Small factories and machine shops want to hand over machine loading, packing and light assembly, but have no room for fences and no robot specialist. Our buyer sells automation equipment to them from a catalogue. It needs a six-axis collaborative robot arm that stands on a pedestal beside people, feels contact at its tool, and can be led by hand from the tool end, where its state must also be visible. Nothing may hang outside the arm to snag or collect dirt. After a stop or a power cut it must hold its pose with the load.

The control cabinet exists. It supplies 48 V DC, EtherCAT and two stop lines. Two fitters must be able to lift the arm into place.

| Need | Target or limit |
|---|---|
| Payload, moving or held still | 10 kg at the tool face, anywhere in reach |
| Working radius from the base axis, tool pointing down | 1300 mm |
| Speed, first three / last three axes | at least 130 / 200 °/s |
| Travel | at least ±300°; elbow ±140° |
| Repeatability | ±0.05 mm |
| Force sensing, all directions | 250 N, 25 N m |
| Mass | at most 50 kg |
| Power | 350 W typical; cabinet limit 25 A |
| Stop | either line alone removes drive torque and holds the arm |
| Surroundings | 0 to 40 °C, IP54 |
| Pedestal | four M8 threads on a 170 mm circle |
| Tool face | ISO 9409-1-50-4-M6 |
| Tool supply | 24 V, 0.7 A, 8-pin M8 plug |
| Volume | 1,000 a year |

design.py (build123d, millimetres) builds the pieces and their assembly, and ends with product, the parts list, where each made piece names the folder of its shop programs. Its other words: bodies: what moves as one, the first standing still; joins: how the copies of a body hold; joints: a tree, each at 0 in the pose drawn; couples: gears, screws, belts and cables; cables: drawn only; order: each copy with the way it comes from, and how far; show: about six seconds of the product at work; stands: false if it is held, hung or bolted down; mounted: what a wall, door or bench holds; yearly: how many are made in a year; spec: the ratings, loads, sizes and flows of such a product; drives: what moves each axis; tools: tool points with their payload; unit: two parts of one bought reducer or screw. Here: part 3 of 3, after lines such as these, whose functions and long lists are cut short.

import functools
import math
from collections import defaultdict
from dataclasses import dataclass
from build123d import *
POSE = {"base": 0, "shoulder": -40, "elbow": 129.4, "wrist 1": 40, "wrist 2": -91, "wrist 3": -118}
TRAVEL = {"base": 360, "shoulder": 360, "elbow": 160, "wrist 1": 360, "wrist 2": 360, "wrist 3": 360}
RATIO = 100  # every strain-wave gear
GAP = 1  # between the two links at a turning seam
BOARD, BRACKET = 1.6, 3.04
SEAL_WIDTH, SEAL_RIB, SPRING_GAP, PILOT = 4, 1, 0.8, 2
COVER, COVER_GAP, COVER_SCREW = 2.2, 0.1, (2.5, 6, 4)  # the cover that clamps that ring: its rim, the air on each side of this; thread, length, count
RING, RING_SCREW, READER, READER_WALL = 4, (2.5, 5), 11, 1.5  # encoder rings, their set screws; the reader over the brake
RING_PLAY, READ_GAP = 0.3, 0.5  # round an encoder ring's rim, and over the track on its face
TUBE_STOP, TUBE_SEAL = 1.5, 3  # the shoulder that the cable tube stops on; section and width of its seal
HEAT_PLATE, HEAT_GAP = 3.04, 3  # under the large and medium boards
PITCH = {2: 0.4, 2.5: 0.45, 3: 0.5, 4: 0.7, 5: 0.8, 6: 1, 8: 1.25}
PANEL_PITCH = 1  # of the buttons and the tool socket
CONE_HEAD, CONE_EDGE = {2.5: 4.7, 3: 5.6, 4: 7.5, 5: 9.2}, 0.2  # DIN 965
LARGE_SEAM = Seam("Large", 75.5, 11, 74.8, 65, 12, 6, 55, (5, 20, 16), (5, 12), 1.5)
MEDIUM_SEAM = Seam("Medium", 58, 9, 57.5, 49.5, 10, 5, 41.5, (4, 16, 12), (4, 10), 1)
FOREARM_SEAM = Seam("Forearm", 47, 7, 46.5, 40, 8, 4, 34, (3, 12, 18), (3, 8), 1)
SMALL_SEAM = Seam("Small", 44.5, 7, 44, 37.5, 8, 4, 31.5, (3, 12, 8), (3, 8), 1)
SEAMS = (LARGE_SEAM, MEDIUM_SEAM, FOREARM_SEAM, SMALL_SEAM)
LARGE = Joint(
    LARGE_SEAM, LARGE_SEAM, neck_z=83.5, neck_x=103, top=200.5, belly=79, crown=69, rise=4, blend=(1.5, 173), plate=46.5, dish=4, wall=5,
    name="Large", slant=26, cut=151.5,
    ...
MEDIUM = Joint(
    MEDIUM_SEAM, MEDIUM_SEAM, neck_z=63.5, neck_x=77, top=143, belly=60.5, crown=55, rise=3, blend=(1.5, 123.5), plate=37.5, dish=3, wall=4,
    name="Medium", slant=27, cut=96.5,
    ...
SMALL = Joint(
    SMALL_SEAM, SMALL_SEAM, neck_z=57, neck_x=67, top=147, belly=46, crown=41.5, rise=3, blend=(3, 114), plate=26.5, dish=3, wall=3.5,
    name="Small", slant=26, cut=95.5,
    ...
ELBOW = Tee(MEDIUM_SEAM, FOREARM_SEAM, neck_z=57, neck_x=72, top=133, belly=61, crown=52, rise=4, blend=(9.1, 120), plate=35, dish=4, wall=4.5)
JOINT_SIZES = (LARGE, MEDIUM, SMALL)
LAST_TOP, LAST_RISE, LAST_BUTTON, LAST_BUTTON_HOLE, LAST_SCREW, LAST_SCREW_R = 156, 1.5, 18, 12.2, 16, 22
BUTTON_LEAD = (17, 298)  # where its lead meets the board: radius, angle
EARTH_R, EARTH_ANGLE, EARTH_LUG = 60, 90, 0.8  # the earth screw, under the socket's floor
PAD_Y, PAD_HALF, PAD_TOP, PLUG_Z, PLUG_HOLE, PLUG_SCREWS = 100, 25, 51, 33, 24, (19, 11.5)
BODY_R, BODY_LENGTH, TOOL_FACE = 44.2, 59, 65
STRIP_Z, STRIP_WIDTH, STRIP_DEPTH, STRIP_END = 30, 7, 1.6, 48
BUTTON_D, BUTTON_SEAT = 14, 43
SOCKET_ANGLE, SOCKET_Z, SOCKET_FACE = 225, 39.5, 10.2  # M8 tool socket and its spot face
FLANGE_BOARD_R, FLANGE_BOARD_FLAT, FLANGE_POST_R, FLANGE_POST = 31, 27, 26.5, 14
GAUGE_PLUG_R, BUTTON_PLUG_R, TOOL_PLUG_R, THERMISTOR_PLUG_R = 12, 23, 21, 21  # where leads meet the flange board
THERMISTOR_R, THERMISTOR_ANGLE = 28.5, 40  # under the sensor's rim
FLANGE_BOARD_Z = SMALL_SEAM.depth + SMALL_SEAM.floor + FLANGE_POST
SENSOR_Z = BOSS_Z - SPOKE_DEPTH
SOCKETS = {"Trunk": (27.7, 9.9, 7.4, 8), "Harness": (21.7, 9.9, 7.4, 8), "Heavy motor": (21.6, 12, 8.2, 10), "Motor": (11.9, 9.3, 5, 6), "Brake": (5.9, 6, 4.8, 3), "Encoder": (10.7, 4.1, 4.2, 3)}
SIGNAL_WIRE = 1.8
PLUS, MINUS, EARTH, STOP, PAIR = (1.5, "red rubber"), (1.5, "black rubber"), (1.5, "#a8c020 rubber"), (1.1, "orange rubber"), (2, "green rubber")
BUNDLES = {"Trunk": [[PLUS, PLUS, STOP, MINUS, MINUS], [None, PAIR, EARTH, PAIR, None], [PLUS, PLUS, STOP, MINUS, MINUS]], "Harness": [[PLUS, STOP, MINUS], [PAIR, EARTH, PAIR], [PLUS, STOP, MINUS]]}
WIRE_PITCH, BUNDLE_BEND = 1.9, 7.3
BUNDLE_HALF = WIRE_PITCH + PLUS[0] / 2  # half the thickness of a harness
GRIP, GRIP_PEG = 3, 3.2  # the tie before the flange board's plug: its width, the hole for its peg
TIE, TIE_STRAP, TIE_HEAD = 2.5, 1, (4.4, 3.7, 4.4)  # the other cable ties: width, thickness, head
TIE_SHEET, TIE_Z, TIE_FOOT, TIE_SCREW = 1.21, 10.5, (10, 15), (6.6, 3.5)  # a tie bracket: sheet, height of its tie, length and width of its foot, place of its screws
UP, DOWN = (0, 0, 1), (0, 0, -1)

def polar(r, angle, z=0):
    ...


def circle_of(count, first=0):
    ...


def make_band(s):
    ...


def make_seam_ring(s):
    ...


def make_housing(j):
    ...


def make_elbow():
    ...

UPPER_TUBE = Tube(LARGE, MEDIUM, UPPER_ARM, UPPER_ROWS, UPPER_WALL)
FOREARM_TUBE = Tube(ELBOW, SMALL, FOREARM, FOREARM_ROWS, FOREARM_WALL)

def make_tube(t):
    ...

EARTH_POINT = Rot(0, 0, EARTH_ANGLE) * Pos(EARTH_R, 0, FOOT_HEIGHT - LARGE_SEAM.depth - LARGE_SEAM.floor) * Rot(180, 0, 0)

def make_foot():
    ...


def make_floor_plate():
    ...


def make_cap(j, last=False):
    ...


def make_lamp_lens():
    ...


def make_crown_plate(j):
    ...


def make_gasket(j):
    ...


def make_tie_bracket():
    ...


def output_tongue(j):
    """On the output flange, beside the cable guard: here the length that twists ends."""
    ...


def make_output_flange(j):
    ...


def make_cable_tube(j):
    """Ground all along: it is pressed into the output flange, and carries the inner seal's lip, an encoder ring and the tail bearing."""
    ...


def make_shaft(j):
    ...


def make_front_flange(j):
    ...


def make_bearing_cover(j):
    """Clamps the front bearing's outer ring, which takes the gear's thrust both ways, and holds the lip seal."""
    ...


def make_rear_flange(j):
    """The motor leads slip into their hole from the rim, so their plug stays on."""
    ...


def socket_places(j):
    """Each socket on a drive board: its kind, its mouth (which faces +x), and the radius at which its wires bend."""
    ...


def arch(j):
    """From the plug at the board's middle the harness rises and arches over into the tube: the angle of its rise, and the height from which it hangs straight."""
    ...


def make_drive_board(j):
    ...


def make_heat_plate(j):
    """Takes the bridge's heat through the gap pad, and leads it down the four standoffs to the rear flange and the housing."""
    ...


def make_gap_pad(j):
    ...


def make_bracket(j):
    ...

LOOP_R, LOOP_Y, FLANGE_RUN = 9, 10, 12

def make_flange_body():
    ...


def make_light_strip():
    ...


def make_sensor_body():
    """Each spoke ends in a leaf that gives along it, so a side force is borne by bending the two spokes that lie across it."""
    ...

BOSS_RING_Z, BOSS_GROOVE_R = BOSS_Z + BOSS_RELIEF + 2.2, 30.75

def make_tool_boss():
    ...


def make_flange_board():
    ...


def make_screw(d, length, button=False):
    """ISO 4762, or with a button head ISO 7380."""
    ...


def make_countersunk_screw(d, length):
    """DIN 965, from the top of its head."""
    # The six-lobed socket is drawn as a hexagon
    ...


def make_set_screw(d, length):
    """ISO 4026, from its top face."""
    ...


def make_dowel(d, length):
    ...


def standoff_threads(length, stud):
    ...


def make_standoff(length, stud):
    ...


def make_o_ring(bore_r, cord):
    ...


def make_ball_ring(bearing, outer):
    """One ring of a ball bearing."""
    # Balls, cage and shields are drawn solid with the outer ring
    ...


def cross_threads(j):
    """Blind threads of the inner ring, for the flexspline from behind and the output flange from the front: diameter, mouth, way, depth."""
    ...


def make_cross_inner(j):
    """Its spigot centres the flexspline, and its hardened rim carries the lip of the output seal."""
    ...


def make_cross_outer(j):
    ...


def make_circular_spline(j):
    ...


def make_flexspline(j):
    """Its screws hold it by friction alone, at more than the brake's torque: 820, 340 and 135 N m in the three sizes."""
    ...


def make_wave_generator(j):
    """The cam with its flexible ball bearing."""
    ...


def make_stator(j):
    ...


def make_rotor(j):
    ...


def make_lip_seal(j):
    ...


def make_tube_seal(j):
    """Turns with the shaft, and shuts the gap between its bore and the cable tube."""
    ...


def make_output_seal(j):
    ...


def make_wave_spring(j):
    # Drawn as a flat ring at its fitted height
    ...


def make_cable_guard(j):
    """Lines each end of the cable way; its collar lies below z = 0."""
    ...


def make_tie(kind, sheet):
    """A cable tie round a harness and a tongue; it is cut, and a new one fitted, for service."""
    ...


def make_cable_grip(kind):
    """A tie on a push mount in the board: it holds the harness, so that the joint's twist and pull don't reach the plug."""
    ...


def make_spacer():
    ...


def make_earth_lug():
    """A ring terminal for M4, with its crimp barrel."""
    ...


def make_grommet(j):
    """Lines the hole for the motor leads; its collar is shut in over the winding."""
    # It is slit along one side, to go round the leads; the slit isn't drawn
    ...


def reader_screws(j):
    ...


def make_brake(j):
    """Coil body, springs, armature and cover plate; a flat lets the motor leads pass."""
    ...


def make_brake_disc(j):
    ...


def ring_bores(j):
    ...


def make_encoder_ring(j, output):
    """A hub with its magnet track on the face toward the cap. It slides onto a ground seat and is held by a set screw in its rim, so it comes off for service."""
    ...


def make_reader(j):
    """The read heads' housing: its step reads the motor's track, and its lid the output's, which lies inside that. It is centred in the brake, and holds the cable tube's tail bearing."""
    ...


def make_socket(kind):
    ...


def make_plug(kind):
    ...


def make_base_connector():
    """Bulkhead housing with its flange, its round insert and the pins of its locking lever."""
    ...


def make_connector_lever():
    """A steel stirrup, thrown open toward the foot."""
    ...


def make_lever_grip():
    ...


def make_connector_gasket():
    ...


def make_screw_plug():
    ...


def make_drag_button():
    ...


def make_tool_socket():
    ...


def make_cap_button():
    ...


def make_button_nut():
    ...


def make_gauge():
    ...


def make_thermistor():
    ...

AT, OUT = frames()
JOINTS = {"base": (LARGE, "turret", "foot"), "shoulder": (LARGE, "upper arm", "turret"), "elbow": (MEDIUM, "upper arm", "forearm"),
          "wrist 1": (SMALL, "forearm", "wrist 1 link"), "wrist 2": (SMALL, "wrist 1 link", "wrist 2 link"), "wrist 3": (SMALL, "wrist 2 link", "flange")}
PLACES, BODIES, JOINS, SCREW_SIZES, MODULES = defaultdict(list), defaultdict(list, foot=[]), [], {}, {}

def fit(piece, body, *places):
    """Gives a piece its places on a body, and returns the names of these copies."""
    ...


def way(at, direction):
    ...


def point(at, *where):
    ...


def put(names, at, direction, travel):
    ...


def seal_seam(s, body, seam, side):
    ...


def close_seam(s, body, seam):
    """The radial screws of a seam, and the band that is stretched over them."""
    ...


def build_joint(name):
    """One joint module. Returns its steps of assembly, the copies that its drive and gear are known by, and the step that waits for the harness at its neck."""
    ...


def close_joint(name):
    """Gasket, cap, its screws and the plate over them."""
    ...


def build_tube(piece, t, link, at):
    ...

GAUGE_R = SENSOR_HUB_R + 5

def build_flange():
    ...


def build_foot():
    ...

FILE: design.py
def build_arm():
    """The modules are built aside; the arm then grows from the foot outward, and the caps go on last."""
    order = []
    for name in JOINTS:
        steps, MODULES[name] = build_joint(name)
        order += steps
    order += [build_tube("Upper arm", UPPER_TUBE, "upper arm", AT["upper arm"]), build_tube("Forearm", FOREARM_TUBE, "forearm", AT["forearm"]), *build_flange()]
    order += [*build_foot(), {"put": ["@foot"]}]

    def turning(name, coming):
        j, _, other = JOINTS[name]
        seam, side = OUT[name] * Pos(0, 0, -GAP), UP if coming == [f"@{name} joint"] else DOWN
        return [put(fit(f"{j.name} seam ring", other, seam), seam, side, 25), seal_seam(j.mouth, other, seam, side), put(coming, seam, side, 35), *close_seam(j.mouth, other, seam)]

    def fixed(s, link, seam, coming, side):
        return [seal_seam(s, link, seam, side), put(coming, seam, side, 25), *close_seam(s, link, seam)]

    order += turning("base", ["@base joint"]) + turning("shoulder", ["@shoulder joint"])
    order += fixed(LARGE_SEAM, "upper arm", AT["upper arm"], ["@Upper arm"], UP) + fixed(MEDIUM_SEAM, "upper arm", AT["upper arm"] * UPPER_TUBE.far_seam, ["@elbow joint"], DOWN)
    order += turning("elbow", fit("Elbow counterpart", "forearm", AT["counterpart"]))
    order += fixed(FOREARM_SEAM, "forearm", AT["forearm"], ["@Forearm"], UP) + fixed(SMALL_SEAM, "forearm", AT["forearm"] * FOREARM_TUBE.far_seam, ["@wrist 1 joint"], DOWN)
    order += turning("wrist 1", ["@wrist 2 joint"]) + turning("wrist 2", ["@wrist 3 joint"]) + turning("wrist 3", ["@flange"])
    return order + [step for name in JOINTS for step in (MODULES[name]["neck tie"], *close_joint(name))]


ORDER = build_arm()


# ================================================================ wires. A leg is a body, a frame, and points (x, z, heading x, heading z) in that frame's xz plane
def plug_end(j, socket):
    """The frame of a socket, turned so that x is its way out, with the place where its wires leave the plug, and their bend."""
    kind, mouth, bend = socket_places(j)[socket]
    return Rot(0, 0, mouth.orientation.Z), (Rot(0, 0, -mouth.orientation.Z) * mouth).position + Vector(SOCKETS[kind][3], 0, j.board_z + BOARD + SOCKETS[kind][2] / 2), bend


def tie_offset(j):
    """How far from the axis a harness lies in its tie on the output flange."""
    return -output_tongue(j).position.X - BUNDLE_HALF


def through_tube(name):
    """From the plug at the board's middle over the arch to its tie, and down the cable tube to the tie on the output flange. Between the two the wires share the joint's twist."""
    # They are tied with 3 mm of slack, which a full turn takes up; they are drawn straight
    (j, link, other), (_, end, bend) = JOINTS[name], plug_end(JOINTS[name][0], "tube")
    (rise, straight), twist = arch(j), ((AT[name].inverse() * OUT[name]).orientation.Z + 90) % 180 - 90
    over = [(end.X, end.Z, 1, 0), (end.X + bend * math.sin(rise), end.Z + bend * (1 - math.cos(rise)), math.cos(rise), math.sin(rise)), (-bend, straight + bend, 1, 0), (0, straight, 0, -1)]
    return [(link, AT[name], over), (link, AT[name] * Rot(0, 0, twist / 2), [(0, j.tube_end / 2, 0, -1)]),
            (other, OUT[name], [(2.5 - tie_offset(j), j.output_end, 0, -1), (-tie_offset(j), j.output_end - TIE_Z, 0, -1)])]


def through_neck(name):
    """From the plug at the board's edge down through its tie, past the motor and into the neck."""
    (j, link, _), (_, end, bend) = JOINTS[name], plug_end(JOINTS[name][0], "neck")
    drop, level = j.neck_tie_r, j.neck_z + tie_offset(j)
    outward = [(drop, j.flange_end + TIE_Z + TIE, 0, -1)] if drop > j.neck_drop else []
    return [(link, AT[name], [(end.X, end.Z, 1, 0), (j.neck_drop, end.Z - bend, 0, -1), *outward, (drop, level + bend, 0, -1), (drop + bend, level, 1, 0)])]


def flange_loop():
    """The slack of wrist 3's harness, under the flange board."""
    at, low, high = AT["flange"], SMALL_SEAM.depth + BUNDLE_BEND + 3, FLANGE_BOARD_Z - SOCKETS["Harness"][2] / 2
    heading = lambda place, angle, z: ("flange", at * Pos(place) * Rot(0, 0, angle), [(0, z, 1, 0)])
    legs = [("flange", at * Rot(0, 0, -90), [(0, low - BUNDLE_BEND, 0, 1)])]
    legs += [heading(Vector(LOOP_R, -BUNDLE_BEND) + polar(LOOP_R, a), a + 90, low + (high - low) * (3 - 2 * k / 4) * (k / 4) ** 2) for k, a in enumerate(range(180, 361, 45))]
    legs += [heading(Vector(LOOP_R, LOOP_Y - LOOP_R) + polar(LOOP_R, a), a + 90, high) for a in (0, 45, 90)]
    return legs + [heading(Vector(LOOP_R - FLANGE_RUN, LOOP_Y), 180, high)]


def backward(legs):
    return [(body, at, [(x, z, -u, -w) for x, z, u, w in points[::-1]]) for body, at, points in legs[::-1]]


def wire(legs, d, finish, beside=0, above=0):
    through, across = [], None
    for body, at, points in legs:
        side = Vector(way(at, (0, 1, 0)))
        across = side if across is None or side.dot(across) >= 0 else -side
        for x, z, u, w in points:
            heading = Vector(way(at, Vector(u, 0, w).normalized()))
            through.append([body, [round(v, 3) for v in Vector(point(at, x, 0, z)) + across * beside + heading.cross(across) * above], list(heading)])
    return {"d": d, "finish": finish, "through": through}


def harness(legs, kind):
    # The wires fan out to their contacts behind each plug; they are drawn to its middle
    rows = BUNDLES[kind]
    return [wire(legs, *core, (k - (len(row) - 1) / 2) * WIRE_PITCH, (level - (len(rows) - 1) / 2) * WIRE_PITCH) for level, row in enumerate(rows) for k, core in enumerate(row) if core]


def joint_leads(name):
    """Three motor phases, the brake's pair and the encoders' cable."""
    j, link, _ = JOINTS[name]
    turn_to, end, bend = plug_end(j, "motor")
    phase = [(link, AT[name] * turn_to, [(end.X, end.Z, 1, 0), (j.phase_r, end.Z - bend, 0, -1), (j.lead[0], j.brake_start, 0, -1), (j.lead[0], j.winding_end, 0, -1)])]
    leads = [wire(phase, j.lead[2], finish, k * (j.lead[2] + 0.15)) for k, finish in ((-1, "yellow rubber"), (0, "blue rubber"), (1, "brown rubber"))]
    for socket, r, z in (("brake", j.brake[0], j.brake_end - 6), ("encoder", j.reader[0], j.brake_end + RING)):
        turn_to, end, bend = plug_end(j, socket)
        points = [(end.X, end.Z, 1, 0), (j.drop_r, end.Z - bend, 0, -1), (j.drop_r, z + bend, 0, -1), (j.drop_r - bend, z, -1, 0), (math.sqrt(r * r - end.Y**2), z, -1, 0)]
        leads.append(wire([(link, AT[name] * turn_to, points)], SIGNAL_WIRE, "grey rubber", end.Y))
    return leads


def flange_leads():
    """Gauges, thermistor, drag button and tool socket go to the flange board, the cap's button to the last drive board."""
    at, board = AT["flange"], FLANGE_BOARD_Z + BOARD
    leg = lambda angle, points, d: wire([("flange", at * Rot(0, 0, angle), points)], d, "grey rubber")
    # The fine wires from gauge to gauge on a spoke aren't drawn
    leads = [leg(a, [(GAUGE_R, SENSOR_Z - 0.3, 0, -1), (GAUGE_PLUG_R, board + 1, 0, -1), (GAUGE_PLUG_R, board, 0, -1)], 1) for a in circle_of(4)]
    leads.append(leg(THERMISTOR_ANGLE, [(THERMISTOR_R, SENSOR_Z - 0.5, 0, -1), (THERMISTOR_PLUG_R, board + 1, 0, -1), (THERMISTOR_PLUG_R, board, 0, -1)], 1))
    leads.append(leg(0, [(BUTTON_SEAT - 15, STRIP_Z + 4, -1, 0), (BUTTON_PLUG_R, STRIP_Z - 1, 0, -1), (BUTTON_PLUG_R, board, 0, -1)], 1.2))
    leads.append(leg(SOCKET_ANGLE, [(BUTTON_SEAT - 13, SOCKET_Z, -1, 0), (TOOL_PLUG_R, SOCKET_Z - 9, 0, -1), (TOOL_PLUG_R, board, 0, -1)], 2.5))
    top = SMALL.board_z + BOARD
    return leads + [wire([("wrist 2 link", AT["wrist 3"] * Rot(0, 0, BUTTON_LEAD[1]), [(0, LAST_TOP - 13, 0, -1), (SMALL.tube[0], SMALL.bracket_z, 0, -1), (BUTTON_LEAD[0], top, 0, -1)])], 1.2, "grey rubber")]


def cables():
    # In the two arm tubes the wires run in a braided sleeve, which isn't drawn
    bend, foot_x, elbow_x = 30, tie_offset(LARGE), -tie_offset(MEDIUM)
    inlet = [("foot", Rot(0, 0, 90), [(PAD_Y - 12, PLUG_Z, -1, 0), (foot_x + bend, PLUG_Z, -1, 0), (foot_x, PLUG_Z + bend, 0, 1)])]
    corner = [("forearm", AT["counterpart"], [(elbow_x, ELBOW.neck_z - bend, 0, 1), (elbow_x + bend, ELBOW.neck_z, 1, 0), (ELBOW.neck_x, ELBOW.neck_z, 1, 0)])]
    earth = [("foot", Rot(0, 0, EARTH_ANGLE), [(PAD_Y - 12, PLUG_Z + 7, -1, 0), (EARTH_R - 14, PLUG_Z + 7, -1, 0), (EARTH_R - 30, PLUG_Z + 23, 0, 1), (EARTH_R - 14, EARTH_POINT.position.Z - 1.8, 1, 0)])]
    heavy = [inlet + backward(through_tube("base")), through_neck("base") + backward(through_tube("shoulder")), through_neck("shoulder") + backward(through_neck("elbow"))]
    light = [through_tube("elbow") + corner + backward(through_neck("wrist 1")), through_tube("wrist 1") + backward(through_neck("wrist 2")),
             through_tube("wrist 2") + backward(through_neck("wrist 3")), through_tube("wrist 3")[:-1] + flange_loop()]
    wires = [w for sections, kind in ((heavy, "Trunk"), (light, "Harness")) for legs in sections for w in harness(legs, kind)] + [wire(earth, 2.4, EARTH[1])]
    return wires + [w for name in JOINTS for w in joint_leads(name)] + flange_leads()


# ================================================================ materials and catalogue parts
GREY, WHITE, CAP_WHITE, CAP_GREY, BLUE, SATIN = "#b4b8bd paint", "#f4f4f2 paint", "#f6f6f4 plastic", "#aeb3b9 plastic", "#1450c8 rubber", "aluminium"
CASTING, BAR, HARD_BAR = "aluminium A356", "aluminium 6061-T6", "aluminium 7075-T6"
# Grams of the bought parts of each size of joint, and the ratings of motor and brake
GRAMS = {"stator": (1215, 415, 175), "rotor": (625, 310, 90), "wave generator": (290, 135, 50), "flexspline": (215, 105, 42), "circular spline": (1040, 480, 265),
         "output bearing outer": (1300, 560, 345), "output bearing inner": (740, 330, 155), "brake": (680, 270, 160), "brake disc": (55, 27, 14),
         "encoder reader": (28, 18, 11), "motor encoder ring": (14, 9, 5), "output encoder ring": (20, 12, 6)}
MOTORS = ("100 mm with a 40 mm stack, 48 V 1000 W, 3.8 N m rated, 8 N m peak, 2500 rpm", "82 mm, 48 V 560 W, 1.8 N m rated, 4 N m peak, 3000 rpm", "54 mm, 48 V 200 W, 0.52 N m rated, 1.3 N m peak, 3800 rpm")
PRELOADS = (110, 80, 50)  # newtons of the wave springs as fitted
BRAKES = ("5 N m, 48 V 12 W", "2.5 N m, 48 V 8 W", "0.8 N m, 48 V 6 W")


def output_flange_material(j):
    """Hardened and tempered steel, but light at the wrist."""
    return HARD_BAR if j is SMALL else "alloy steel 42CrMo4"


def made(name, material, finish, **words):
    return {name: {"folder": name.lower().replace(" ", "_"), "material": material, "finish": finish, **words}}


def bought(name, sold_as, material, finish, **words):
    return {name: {"bought": sold_as, "material": material, "finish": finish, **words}}


def thread(d, start, end, male=False, pitch=None):
    return {"male": male, "d": d, "pitch": pitch or PITCH[d], "from": [round(v, 3) for v in start], "to": [round(v, 3) for v in end]}


def joint_pieces(j):
    k, size, wrist = JOINT_SIZES.index(j), j.name, j is SMALL
    unit = lambda kind, sold_as, finish, material="steel", **words: bought(f"{size} {kind}", sold_as, material, finish, grams=GRAMS[kind][k], **words)
    motor, gear = f"frameless servo motor {MOTORS[k]}", f"strain wave reducer set, cup type, size {j.size}, {RATIO}:1"
    cross, brake = f"flanged crossed roller bearing {2 * j.gear_r} mm, for a size {j.size} gear", f"spring-applied brake {BRAKES[k]}"
    # Gear set, output bearing, brake and encoder have their class's sizes, with flanges, pilots and mounting holes as ordered
    encoder = f"dual absolute magnetic ring encoder {2 * j.reader[0]:g} mm, concentric face tracks, with batteryless turn counter, 5 V, BiSS-C"
    ring_threads = [[thread(RING_SCREW[0], (0, room - RING_PLAY, z + RING / 2), (0, bore, z + RING / 2))] for bore, room, z in zip(ring_bores(j), j.ring_rooms, j.ring_starts)]
    seal = lambda kind, shaft, bore, width: bought(f"{size} {kind}", f"radial shaft seal {2 * shaft:g} x {2 * bore:g} x {width}, NBR", "rubber NBR", "black rubber")
    pieces = [
        made(f"{size} housing", CASTING, WHITE if wrist else GREY), made(f"{size} cap", "ABS", CAP_GREY if wrist else CAP_WHITE), made(f"{size} crown plate", "ABS", CAP_GREY if wrist else CAP_WHITE),
        made(f"{size} cap gasket", "foam", "#c4c7cb rubber"), made(f"{size} seam ring", "acetal (POM)", "black plastic"),
        made(f"{size} output flange", output_flange_material(j), SATIN if wrist else "zinc steel"), made(f"{size} cable tube", "stainless steel 420", "stainless steel"), made(f"{size} shaft", "steel C45", "steel"),
        made(f"{size} front flange", BAR, SATIN), made(f"{size} bearing cover", BAR, SATIN), made(f"{size} rear flange", BAR, SATIN),
        made(f"{size} drive board", "FR4", "green plastic"), made(f"{size} bracket", "stainless steel 304", "stainless steel"),
        unit("stator", motor, "copper"), unit("rotor", motor, "blackened steel"),
        unit("wave generator", gear, "steel"), unit("flexspline", gear, "steel"), unit("circular spline", gear, "steel"),
        unit("output bearing outer", cross, "blackened steel"), unit("output bearing inner", cross, "steel", threads=[thread(d, at, at + Vector(along) * depth) for d, at, along, depth in cross_threads(j)]),
        unit("brake", brake, "zinc steel", threads=[thread(2, p, p - Vector(0, 0, 6)) for p in reader_screws(j)]), unit("brake disc", brake, "dark grey plastic"),
        unit("encoder reader", encoder, "black plastic", "aluminium"),
        *[unit(f"{kind} encoder ring", encoder, "brown plastic", "aluminium", threads=threads) for kind, threads in zip(("motor", "output"), ring_threads)],
        seal("lip seal", j.shaft[2], j.seal_r, SEAL_WIDTH), seal("tube seal", j.tube[0], j.tube[0] + TUBE_SEAL, TUBE_SEAL), seal("output seal", j.cross[0], j.cross[0] + SEAL_WIDTH, j.cross[3]),
        bought(f"{size} wave spring", f"wave spring washer for a {2 * j.rear[2]:g} mm bearing, 2 mm free, {PRELOADS[k]} N at {SPRING_GAP} mm", "spring steel", "blackened steel"),
        bought(f"{size} cable guard", f"nylon collar bush for a {2 * j.tube_bore:g} mm hole", "PA6", "black plastic"),
        bought(f"{size} grommet", f"slit nylon collar bush for a {j.lead[1]:g} mm hole", "PA6", "white plastic"),
        bought(f"{size} O-ring", f"ORING {2 * j.groove[0]:g}x{j.cord}", "rubber NBR", "black rubber"),
    ]
    if j.cooled:
        pieces += [made(f"{size} heat plate", "aluminium 5052-H32", SATIN), bought(f"{size} gap pad", f"soft thermal gap pad, {HEAT_GAP} mm, 3 W/m K, self-adhesive", "silicone", "#7fa3c8 rubber")]
    for kind, bore, outside, width in (j.front, j.rear, j.tail):
        play = "/C3" if kind == j.front[0] else ""  # both rings of the front bearing are pressed, so it has the greater clearance
        sold_as = f"BEARING {kind}" if bore <= 12.5 and kind.startswith("68") and not play else f"ball bearing {kind}-2Z{play}, {2 * bore:g} x {2 * outside:g} x {width}"
        pieces += [bought(f"Bearing {kind} {ring}", sold_as, "bearing steel 100Cr6", "steel") for ring in ("inner", "outer")]
    return pieces


STANDOFFS = {**{j.spacers[0]: 4 for j in JOINT_SIZES}, **{j.spacers[1]: 12 if j.cooled else 6 for j in JOINT_SIZES}, FLANGE_POST: 4}  # length: stud
CONNECTORS = {"Trunk": "Micro-Fit 3.0, 16-way, 8.5 A a contact", "Harness": "Micro-Fit 3.0, 12-way, 8.5 A a contact", "Heavy motor": "MR60, 3-way, 30 A, 60 A peak",
              "Motor": "MR30, 3-way, 15 A, 30 A peak", "Brake": "JST PH, 2-way", "Encoder": "JST GH, 6-way"}
BULKHEAD = "heavy-duty bulkhead connector with locking lever, 48 V 40 A, two stop lines, earth and EtherCAT, IP65"


def all_pieces():
    pieces = [piece for j in JOINT_SIZES for piece in joint_pieces(j)]
    pieces += [made("Foot", CASTING, GREY), made("Upper arm", CASTING, GREY), made("Elbow counterpart", CASTING, WHITE), made("Forearm", CASTING, WHITE), made("Last cap", "ABS", CAP_GREY),
               made("Flange body", BAR, SATIN), made("Sensor body", HARD_BAR, SATIN), made("Tool boss", BAR, SATIN), made("Flange board", "FR4", "green plastic"),
               made("Floor plate", "aluminium 5052-H32", SATIN), made("Tie bracket", "stainless steel 304", "stainless steel"), made("Lamp lens", "PC", "#dcf6f2 plastic"),
               made("Light strip", "PC", "#dcf6f2 plastic", flexible=True)]  # the strip springs open over the body
    pieces += [made(f"{s.name} band", "rubber EPDM", BLUE) for s in SEAMS]
    pieces += [bought(f"{s.name} seam seal", f"ORING {2 * s.seal_bore:g}x{s.cord}", "rubber NBR", "black rubber") for s in SEAMS]
    # Socket head screws are class 12.9 with thread locker, which also seals the through holes; button screws have a nylon patch, and 0.15 N m on ABS. Neither is drawn
    pieces += [{name: {"bought": f"{'ISO7380' if button else 'ISO4762'} M{d}x{length}"}} for name, (d, length, button) in SCREW_SIZES.items()]
    pieces += [{f"Dowel {d}x{length}": {"bought": f"ISO2338 {d}x{length}"}} for d, length in (j.mouth.dowel for j in JOINT_SIZES)]
    pieces += [bought(f"{use} screw M{d}x{length}", f"countersunk Torx screw DIN 965 M{d} x {length}, class 10.9, with locking patch", "bolt steel 23MnB4", "blackened steel",
                      threads=[thread(d, (0, 0, d / 2 - CONE_HEAD[d] / 2 - CONE_EDGE), (0, 0, -length), True)]) for use, (d, length, _) in [*(("Seam", s.screw) for s in SEAMS), ("Cover", COVER_SCREW)]]
    pieces += [bought(f"{kind} {tie}", f"nylon cable tie {TIE} x 100, heat stabilised", "PA6", "black plastic", flexible=True) for kind in BUNDLES for tie in ("tie", "arch tie")]
    pieces += [bought("Harness grip", f"nylon cable tie with push mount for a {GRIP_PEG} mm hole", "PA6", "black plastic", flexible=True)]
    pieces += [bought(f"Standoff M3x{length}", f"hexagon spacer M3 x {length}, male and female", "brass C360", "brass", threads=standoff_threads(length, stud)) for length, stud in STANDOFFS.items()]
    for kind, series in CONNECTORS.items():
        pieces += [bought(f"{kind} socket", f"right-angle header {series}", "PA6", "black plastic"), bought(f"{kind} plug", f"keyed plug {series}", "PA6", "white plastic")]
    return pieces + [
        {"Set screw M{}x{}".format(*RING_SCREW): {"bought": "ISO4026 M{}x{}".format(*RING_SCREW)}},
        bought("Spacer", f"spacer sleeve 3.2 x 6 x {HEAT_GAP}", "brass C360", "brass"),
        bought("Earth lug", "crimp ring terminal M4, 2.5 mm2", "copper", "zinc steel"),
        bought("Base connector", BULKHEAD, "zinc", "#26282b paint", grams=120), bought("Connector lever", BULKHEAD, "stainless steel 304", "stainless steel"), bought("Lever grip", BULKHEAD, "PA6", "black plastic"),
        bought("Connector gasket", "flange gasket for the bulkhead connector, 1 mm", "rubber NBR", "black rubber"),
        bought("Screw plug", "blanking plug for a 6.3 mm counterbore", "rubber NBR", "dark grey rubber"),
        bought("Drag button", "stainless push button M12, 24 V 0.1 A, IP67", "stainless steel 304", "chrome", grams=9, threads=[thread(12, (0, 0, 0), (0, 0, -15), True, PANEL_PITCH)]),
        bought("Tool socket", "M8 panel socket, 8-pin, 24 V 1.5 A, IP67", "brass C360", "chrome", grams=6, threads=[thread(8, (0, 0, 0), (0, 0, -13), True, PANEL_PITCH)]),
        bought("Cap button", "domed push button M12, 24 V 0.1 A, IP67", "PA6", "black plastic", grams=5, threads=[thread(12, (0, 0, 0), (0, 0, -13), True, PANEL_PITCH)]),
        bought("Button nut", "thin panel nut M12 x 1", "brass C360", "brass", threads=[thread(12, (0, 0, 0), (0, 0, 2.5), pitch=PANEL_PITCH)]),
        bought("Strain gauge", "silicon strain gauge, two grids of 1000 ohm on one backing, gauge factor 130, resistance +0.27 % a kelvin", "PET", "orange plastic", grams=0.01),
        bought("Thermistor", "film thermistor NTC 10 kohm, 1%, with leads", "PET", "orange plastic", grams=0.05),
        bought("Boss O-ring", f"ORING {2 * BOSS_GROOVE_R:g}x1.5", "rubber NBR", "black rubber"),
    ]


def copies(piece, shape):
    return [place * shape for place in PLACES[piece]]


def hinges(name):
    """A joint's axis, and its rotor's."""
    _, link, other = JOINTS[name]
    on, moves = (other, link) if name in ("base", "shoulder") else (link, other)
    axis = {"type": "hinge", "at": point(AT[name], 0, 0, 0), "axis": way(AT[name], UP)}
    return [{"name": name, "on": on, "moves": moves, "range": [-TRAVEL[name] - POSE[name], TRAVEL[name] - POSE[name]], **axis}, {"name": f"{name} motor", "on": link, "moves": f"{name} rotor", **axis}]


if __name__ == "__main__":
    assembly = Compound(children=[
        *copies("Large housing", make_housing(LARGE)),  # Large housing
        *copies("Large cap", make_cap(LARGE)),  # Large cap
        *copies("Large crown plate", make_crown_plate(LARGE)),  # Large crown plate
        *copies("Large cap gasket", make_gasket(LARGE)),  # Large cap gasket
        *copies("Large seam ring", make_seam_ring(LARGE_SEAM)),  # Large seam ring
        *copies("Large output flange", make_output_flange(LARGE)),  # Large output flange
        *copies("Large cable tube", make_cable_tube(LARGE)),  # Large cable tube
        *copies("Large shaft", make_shaft(LARGE)),  # Large shaft
        *copies("Large front flange", make_front_flange(LARGE)),  # Large front flange
        *copies("Large bearing cover", make_bearing_cover(LARGE)),  # Large bearing cover
        *copies("Large rear flange", make_rear_flange(LARGE)),  # Large rear flange
        *copies("Large drive board", make_drive_board(LARGE)),  # Large drive board
        *copies("Large bracket", make_bracket(LARGE)),  # Large bracket
        *copies("Large heat plate", make_heat_plate(LARGE)),  # Large heat plate
        *copies("Large gap pad", make_gap_pad(LARGE)),  # Large gap pad
        *copies("Large stator", make_stator(LARGE)),  # Large stator
        *copies("Large rotor", make_rotor(LARGE)),  # Large rotor
        *copies("Large wave generator", make_wave_generator(LARGE)),  # Large wave generator
        *copies("Large flexspline", make_flexspline(LARGE)),  # Large flexspline
        *copies("Large circular spline", make_circular_spline(LARGE)),  # Large circular spline
        *copies("Large output bearing outer", make_cross_outer(LARGE)),  # Large output bearing outer
        *copies("Large output bearing inner", make_cross_inner(LARGE)),  # Large output bearing inner
        *copies("Large brake", make_brake(LARGE)),  # Large brake
        *copies("Large brake disc", make_brake_disc(LARGE)),  # Large brake disc
        *copies("Large encoder reader", make_reader(LARGE)),  # Large encoder reader
        *copies("Large motor encoder ring", make_encoder_ring(LARGE, output=False)),  # Large motor encoder ring
        *copies("Large output encoder ring", make_encoder_ring(LARGE, output=True)),  # Large output encoder ring
        *copies("Large lip seal", make_lip_seal(LARGE)),  # Large lip seal
        *copies("Large tube seal", make_tube_seal(LARGE)),  # Large tube seal
        *copies("Large output seal", make_output_seal(LARGE)),  # Large output seal
        *copies("Large wave spring", make_wave_spring(LARGE)),  # Large wave spring
        *copies("Large cable guard", make_cable_guard(LARGE)),  # Large cable guard
        *copies("Large grommet", make_grommet(LARGE)),  # Large grommet
        *copies("Large O-ring", make_o_ring(LARGE.groove[0], LARGE.cord)),  # Large O-ring
        *copies("Bearing 6808 inner", make_ball_ring(LARGE.front, outer=False)),  # Bearing 6808 inner
        *copies("Bearing 6808 outer", make_ball_ring(LARGE.front, outer=True)),  # Bearing 6808 outer
        *copies("Bearing 6807 inner", make_ball_ring(LARGE.rear, outer=False)),  # Bearing 6807 inner
        *copies("Bearing 6807 outer", make_ball_ring(LARGE.rear, outer=True)),  # Bearing 6807 outer
        *copies("Bearing 6704 inner", make_ball_ring(LARGE.tail, outer=False)),  # Bearing 6704 inner
        *copies("Bearing 6704 outer", make_ball_ring(LARGE.tail, outer=True)),  # Bearing 6704 outer
        *copies("Medium housing", make_housing(MEDIUM)),  # Medium housing
        *copies("Medium cap", make_cap(MEDIUM)),  # Medium cap
        *copies("Medium crown plate", make_crown_plate(MEDIUM)),  # Medium crown plate
        *copies("Medium cap gasket", make_gasket(MEDIUM)),  # Medium cap gasket
        *copies("Medium seam ring", make_seam_ring(MEDIUM_SEAM)),  # Medium seam ring
        *copies("Medium output flange", make_output_flange(MEDIUM)),  # Medium output flange
        *copies("Medium cable tube", make_cable_tube(MEDIUM)),  # Medium cable tube
        *copies("Medium shaft", make_shaft(MEDIUM)),  # Medium shaft
        *copies("Medium front flange", make_front_flange(MEDIUM)),  # Medium front flange
        *copies("Medium bearing cover", make_bearing_cover(MEDIUM)),  # Medium bearing cover
        *copies("Medium rear flange", make_rear_flange(MEDIUM)),  # Medium rear flange
        *copies("Medium drive board", make_drive_board(MEDIUM)),  # Medium drive board
        *copies("Medium bracket", make_bracket(MEDIUM)),  # Medium bracket
        *copies("Medium heat plate", make_heat_plate(MEDIUM)),  # Medium heat plate
        *copies("Medium gap pad", make_gap_pad(MEDIUM)),  # Medium gap pad
        *copies("Medium stator", make_stator(MEDIUM)),  # Medium stator
        *copies("Medium rotor", make_rotor(MEDIUM)),  # Medium rotor
        *copies("Medium wave generator", make_wave_generator(MEDIUM)),  # Medium wave generator
        *copies("Medium flexspline", make_flexspline(MEDIUM)),  # Medium flexspline
        *copies("Medium circular spline", make_circular_spline(MEDIUM)),  # Medium circular spline
        *copies("Medium output bearing outer", make_cross_outer(MEDIUM)),  # Medium output bearing outer
        *copies("Medium output bearing inner", make_cross_inner(MEDIUM)),  # Medium output bearing inner
        *copies("Medium brake", make_brake(MEDIUM)),  # Medium brake
        *copies("Medium brake disc", make_brake_disc(MEDIUM)),  # Medium brake disc
        *copies("Medium encoder reader", make_reader(MEDIUM)),  # Medium encoder reader
        *copies("Medium motor encoder ring", make_encoder_ring(MEDIUM, output=False)),  # Medium motor encoder ring
        *copies("Medium output encoder ring", make_encoder_ring(MEDIUM, output=True)),  # Medium output encoder ring
        *copies("Medium lip seal", make_lip_seal(MEDIUM)),  # Medium lip seal
        *copies("Medium tube seal", make_tube_seal(MEDIUM)),  # Medium tube seal
        *copies("Medium output seal", make_output_seal(MEDIUM)),  # Medium output seal
        *copies("Medium wave spring", make_wave_spring(MEDIUM)),  # Medium wave spring
        *copies("Medium cable guard", make_cable_guard(MEDIUM)),  # Medium cable guard
        *copies("Medium grommet", make_grommet(MEDIUM)),  # Medium grommet
        *copies("Medium O-ring", make_o_ring(MEDIUM.groove[0], MEDIUM.cord)),  # Medium O-ring
        *copies("Bearing 6806 inner", make_ball_ring(MEDIUM.front, outer=False)),  # Bearing 6806 inner
        *copies("Bearing 6806 outer", make_ball_ring(MEDIUM.front, outer=True)),  # Bearing 6806 outer
        *copies("Bearing 6805 inner", make_ball_ring(MEDIUM.rear, outer=False)),  # Bearing 6805 inner
        *copies("Bearing 6805 outer", make_ball_ring(MEDIUM.rear, outer=True)),  # Bearing 6805 outer
        *copies("Bearing 6703 inner", make_ball_ring(MEDIUM.tail, outer=False)),  # Bearing 6703 inner
        *copies("Bearing 6703 outer", make_ball_ring(MEDIUM.tail, outer=True)),  # Bearing 6703 outer
        *copies("Small housing", make_housing(SMALL)),  # Small housing
        *copies("Small cap", make_cap(SMALL)),  # Small cap
        *copies("Small crown plate", make_crown_plate(SMALL)),  # Small crown plate
        *copies("Small cap gasket", make_gasket(SMALL)),  # Small cap gasket
        *copies("Small seam ring", make_seam_ring(SMALL_SEAM)),  # Small seam ring
        *copies("Small output flange", make_output_flange(SMALL)),  # Small output flange
        *copies("Small cable tube", make_cable_tube(SMALL)),  # Small cable tube
        *copies("Small shaft", make_shaft(SMALL)),  # Small shaft
        *copies("Small front flange", make_front_flange(SMALL)),  # Small front flange
        *copies("Small bearing cover", make_bearing_cover(SMALL)),  # Small bearing cover
        *copies("Small rear flange", make_rear_flange(SMALL)),  # Small rear flange
        *copies("Small drive board", make_drive_board(SMALL)),  # Small drive board
        *copies("Small bracket", make_bracket(SMALL)),  # Small bracket
        *copies("Small stator", make_stator(SMALL)),  # Small stator
        *copies("Small rotor", make_rotor(SMALL)),  # Small rotor
        *copies("Small wave generator", make_wave_generator(SMALL)),  # Small wave generator
        *copies("Small flexspline", make_flexspline(SMALL)),  # Small flexspline
        *copies("Small circular spline", make_circular_spline(SMALL)),  # Small circular spline
        *copies("Small output bearing outer", make_cross_outer(SMALL)),  # Small output bearing outer
        *copies("Small output bearing inner", make_cross_inner(SMALL)),  # Small output bearing inner
        *copies("Small brake", make_brake(SMALL)),  # Small brake
        *copies("Small brake disc", make_brake_disc(SMALL)),  # Small brake disc
        *copies("Small encoder reader", make_reader(SMALL)),  # Small encoder reader
        *copies("Small motor encoder ring", make_encoder_ring(SMALL, output=False)),  # Small motor encoder ring
        *copies("Small output encoder ring", make_encoder_ring(SMALL, output=True)),  # Small output encoder ring
        *copies("Small lip seal", make_lip_seal(SMALL)),  # Small lip seal
        *copies("Small tube seal", make_tube_seal(SMALL)),  # Small tube seal
        *copies("Small output seal", make_output_seal(SMALL)),  # Small output seal
        *copies("Small wave spring", make_wave_spring(SMALL)),  # Small wave spring
        *copies("Small cable guard", make_cable_guard(SMALL)),  # Small cable guard
        *copies("Small grommet", make_grommet(SMALL)),  # Small grommet
        *copies("Small O-ring", make_o_ring(SMALL.groove[0], SMALL.cord)),  # Small O-ring
        *copies("Bearing 6804 inner", make_ball_ring(SMALL.front, outer=False)),  # Bearing 6804 inner
        *copies("Bearing 6804 outer", make_ball_ring(SMALL.front, outer=True)),  # Bearing 6804 outer
        *copies("Bearing 6803 inner", make_ball_ring(SMALL.rear, outer=False)),  # Bearing 6803 inner
        *copies("Bearing 6803 outer", make_ball_ring(SMALL.rear, outer=True)),  # Bearing 6803 outer
        *copies("Bearing 6701 inner", make_ball_ring(SMALL.tail, outer=False)),  # Bearing 6701 inner
        *copies("Bearing 6701 outer", make_ball_ring(SMALL.tail, outer=True)),  # Bearing 6701 outer
        *copies("Foot", make_foot()),  # Foot
        *copies("Upper arm", make_tube(UPPER_TUBE)),  # Upper arm
        *copies("Elbow counterpart", make_elbow()),  # Elbow counterpart
        *copies("Forearm", make_tube(FOREARM_TUBE)),  # Forearm
        *copies("Last cap", make_cap(SMALL, last=True)),  # Last cap
        *copies("Flange body", make_flange_body()),  # Flange body
        *copies("Sensor body", make_sensor_body()),  # Sensor body
        *copies("Tool boss", make_tool_boss()),  # Tool boss
        *copies("Flange board", make_flange_board()),  # Flange board
        *copies("Floor plate", make_floor_plate()),  # Floor plate
        *copies("Tie bracket", make_tie_bracket()),  # Tie bracket
        *copies("Light strip", make_light_strip()),  # Light strip
        *copies("Lamp lens", make_lamp_lens()),  # Lamp lens
        *copies("Large band", make_band(LARGE_SEAM)),  # Large band
        *copies("Medium band", make_band(MEDIUM_SEAM)),  # Medium band
        *copies("Forearm band", make_band(FOREARM_SEAM)),  # Forearm band
        *copies("Small band", make_band(SMALL_SEAM)),  # Small band
        *copies("Large seam seal", make_o_ring(LARGE_SEAM.seal_bore, LARGE_SEAM.cord)),  # Large seam seal
        *copies("Medium seam seal", make_o_ring(MEDIUM_SEAM.seal_bore, MEDIUM_SEAM.cord)),  # Medium seam seal
        *copies("Forearm seam seal", make_o_ring(FOREARM_SEAM.seal_bore, FOREARM_SEAM.cord)),  # Forearm seam seal
        *copies("Small seam seal", make_o_ring(SMALL_SEAM.seal_bore, SMALL_SEAM.cord)),  # Small seam seal
        *copies("Screw M4x10", make_screw(4, 10)),  # Screw M4x10
        *copies("Screw M6x55", make_screw(6, 55)),  # Screw M6x55
        *copies("Screw M4x14", make_screw(4, 14)),  # Screw M4x14
        *copies("Screw M4x25", make_screw(4, 25)),  # Screw M4x25
        *copies("Button screw M3x8", make_screw(3, 8, button=True)),  # Button screw M3x8
        *copies("Screw M3x8", make_screw(3, 8)),  # Screw M3x8
        *copies("Screw M5x45", make_screw(5, 45)),  # Screw M5x45
        *copies("Screw M3x10", make_screw(3, 10)),  # Screw M3x10

        *copies("Screw M3x16", make_screw(3, 16)),  # Screw M3x16
        *copies("Screw M2.5x6", make_screw(2.5, 6)),  # Screw M2.5x6
        *copies("Screw M3x35", make_screw(3, 35)),  # Screw M3x35
        *copies("Button screw M3x5", make_screw(3, 5, button=True)),  # Button screw M3x5
        *copies("Screw M5x12", make_screw(5, 12)),  # Screw M5x12
        *copies("Screw M8x20", make_screw(8, 20)),  # Screw M8x20
        *copies("Screw M6x16", make_screw(6, 16)),  # Screw M6x16
        *copies("Screw M5x14", make_screw(5, 14)),  # Screw M5x14
        *copies("Screw M4x6", make_screw(4, 6)),  # Screw M4x6
        *copies("Screw M2x16", make_screw(2, 16)),  # Screw M2x16
        *copies("Seam screw M5x20", make_countersunk_screw(5, 20)),  # Seam screw M5x20
        *copies("Seam screw M4x16", make_countersunk_screw(4, 16)),  # Seam screw M4x16
        *copies("Seam screw M3x12", make_countersunk_screw(3, 12)),  # Seam screw M3x12
        *copies("Cover screw M2.5x6", make_countersunk_screw(*COVER_SCREW[:2])),  # Cover screw M2.5x6
        *copies("Set screw M2.5x5", make_set_screw(*RING_SCREW)),  # Set screw M2.5x5
        *copies("Button screw M3x6", make_screw(3, 6, button=True)),  # Button screw M3x6
        *copies("Button screw M3x16", make_screw(3, 16, button=True)),  # Button screw M3x16
        *copies("Dowel 5x12", make_dowel(5, 12)),  # Dowel 5x12
        *copies("Dowel 4x10", make_dowel(4, 10)),  # Dowel 4x10
        *copies("Dowel 3x8", make_dowel(3, 8)),  # Dowel 3x8
        *copies("Standoff M3x35", make_standoff(35, STANDOFFS[35])),  # Standoff M3x35
        *copies("Standoff M3x15", make_standoff(15, STANDOFFS[15])),  # Standoff M3x15
        *copies("Standoff M3x8", make_standoff(8, STANDOFFS[8])),  # Standoff M3x8
        *copies("Standoff M3x12", make_standoff(12, STANDOFFS[12])),  # Standoff M3x12
        *copies("Standoff M3x34", make_standoff(34, STANDOFFS[34])),  # Standoff M3x34
        *copies("Standoff M3x24", make_standoff(24, STANDOFFS[24])),  # Standoff M3x24
        *copies("Standoff M3x14", make_standoff(14, STANDOFFS[14])),  # Standoff M3x14
        *copies("Spacer", make_spacer()),  # Spacer
        *copies("Trunk socket", make_socket("Trunk")),  # Trunk socket
        *copies("Trunk plug", make_plug("Trunk")),  # Trunk plug
        *copies("Trunk tie", make_tie("Trunk", TIE_SHEET)),  # Trunk tie
        *copies("Trunk arch tie", make_tie("Trunk", BRACKET)),  # Trunk arch tie
        *copies("Harness socket", make_socket("Harness")),  # Harness socket
        *copies("Harness plug", make_plug("Harness")),  # Harness plug
        *copies("Harness tie", make_tie("Harness", TIE_SHEET)),  # Harness tie
        *copies("Harness arch tie", make_tie("Harness", BRACKET)),  # Harness arch tie
        *copies("Harness grip", make_cable_grip("Harness")),  # Harness grip
        *copies("Heavy motor socket", make_socket("Heavy motor")),  # Heavy motor socket
        *copies("Heavy motor plug", make_plug("Heavy motor")),  # Heavy motor plug
        *copies("Motor socket", make_socket("Motor")),  # Motor socket
        *copies("Motor plug", make_plug("Motor")),  # Motor plug
        *copies("Brake socket", make_socket("Brake")),  # Brake socket
        *copies("Brake plug", make_plug("Brake")),  # Brake plug
        *copies("Encoder socket", make_socket("Encoder")),  # Encoder socket
        *copies("Encoder plug", make_plug("Encoder")),  # Encoder plug
        *copies("Base connector", make_base_connector()),  # Base connector
        *copies("Connector lever", make_connector_lever()),  # Connector lever
        *copies("Lever grip", make_lever_grip()),  # Lever grip
        *copies("Connector gasket", make_connector_gasket()),  # Connector gasket
        *copies("Earth lug", make_earth_lug()),  # Earth lug
        *copies("Screw plug", make_screw_plug()),  # Screw plug
        *copies("Drag button", make_drag_button()),  # Drag button
        *copies("Tool socket", make_tool_socket()),  # Tool socket
        *copies("Cap button", make_cap_button()),  # Cap button
        *copies("Button nut", make_button_nut()),  # Button nut
        *copies("Strain gauge", make_gauge()),  # Strain gauge
        *copies("Thermistor", make_thermistor()),  # Thermistor
        *copies("Boss O-ring", make_o_ring(BOSS_GROOVE_R, 1.5)),  # Boss O-ring
    ])

product = {
    "name": "Six-axis collaborative arm, 10 kg, with force sensor",
    "yearly": 1000,
    "pieces": {name: words for piece in all_pieces() for name, words in piece.items()},
    "bodies": dict(BODIES),
    "joins": JOINS,
    # The ranges are the controller's; there are no hard stops.
    "joints": [hinge for name in JOINTS for hinge in hinges(name)],
    # The flexspline turns against the rotor; at base and shoulder it is the housing that moves.
    "couples": [{"follows": f"{name} motor", "drive": name, "ratio": RATIO if name in ("base", "shoulder") else -RATIO, "between": MODULES[name]["gear"], "unit": True} for name in JOINTS],
    # Rated torque is the gear's limit for average load (at the elbow, what the motor gives at 75% efficiency); peak is the gear's limit for starts and stops.
    "drives": [{"joint": name, "by": MODULES[name]["motor"], **dict(zip(("rated", "peak", "speed"), j.rating)), "brake": True} for name, (j, _, _) in JOINTS.items()],
    "tools": [{"on": "Tool boss-1", "at": point(AT["flange"], 0, 0, TOOL_FACE), "payload_kg": 10}],
    # Rails: 48 V from the cabinet, through the base connector: 7 A typical; the controller and the cabinet's fuse keep it under 25 A. The braking resistor is there too, on the arm's side of the contactor.
    #   It passes from board to board in red and black wires of 0.75 mm2, one a contact: four of each to the elbow, and two of each behind the elbow board's 15 A fuse.
    #   Beside them run the two shielded EtherCAT pairs (green), the two stop lines (orange, 48 V, 2 A fuses in the cabinet) and earth (green-yellow).
    #   Earth goes to the foot's earth screw and, at one standoff of every board, to each link; the pairs' shields end on it.
    #   Each board has a suppressor diode, and a fuse before its step-down converters: 5 V 0.4 A for encoders and lamps, and 3.3 V 0.25 A.
    #   On the flange a second converter gives the tool socket 24 V 0.8 A through an electronic fuse; the tool's two outputs limit their own current.
    # Each motor: its board's three-phase MOSFET bridge (24, 14 and 5 A rated; 38, 22 and 9 A peak), by the yellow, blue and brown leads through the rear flange. A thermistor watches each bridge.
    #   Each phase's current is read by a difference amplifier, from two taps at its shunt.
    # Each brake: fed by stop line B through a fuse, and switched by its board's low-side MOSFET, by the grey pair. Each pair of encoder rings: its reader, by the grey cable to the controller's serial port.
    # Gauges (eight full bridges, read together 4000 times a second against their own supply), the sensor's thermistor, drag button and tool socket: inputs of the flange board, by their grey leads. Cap button: an input of the last drive board.
    #   These leads end in small keyed plugs; those and the slack for opening aren't drawn
    # Stop: the button and the safety relays are in the cabinet. They open both stop lines, and then the 48 V contactor. A step-down converter makes the 12 V for the gate drivers and the brake's driver
    #   from stop line A, and a separate switch passes them on only while B is live; nothing of it comes from the 48 V rail.
    #   So either line alone turns every bridge off and closes every brake, whatever the firmware does or the motors feed back.
    "cables": cables(),
    # Each joint is threaded with its harness before the crimped contacts click into the last plug, and then leaves its seam with that tail. The order has no wires
    "order": ORDER,
    "show": [
        {"move": {"base": -45, "shoulder": 55, "elbow": -35, "wrist 1": 30}, "seconds": 1.6},
        {"move": {"shoulder": 75, "elbow": -25, "wrist 1": 0, "wrist 3": 180}, "seconds": 1.2},
        {"move": {"base": 50, "shoulder": 40, "elbow": -70, "wrist 1": 80, "wrist 2": 60, "wrist 3": 400}, "seconds": 1.8},
        {"move": {"base": 0, "shoulder": 0, "elbow": 0, "wrist 1": 0, "wrist 2": 0, "wrist 3": 0}, "seconds": 2},
    ],
    "stands": False,
    "mounted": ["Foot-1"],
    "spec": {"grams": 41700, "volts": 48, "watts": 350, "ip": 54, "mates": [["Tool boss-1", "PCD 50"], ["Foot-1", "PCD 170"]]},
}
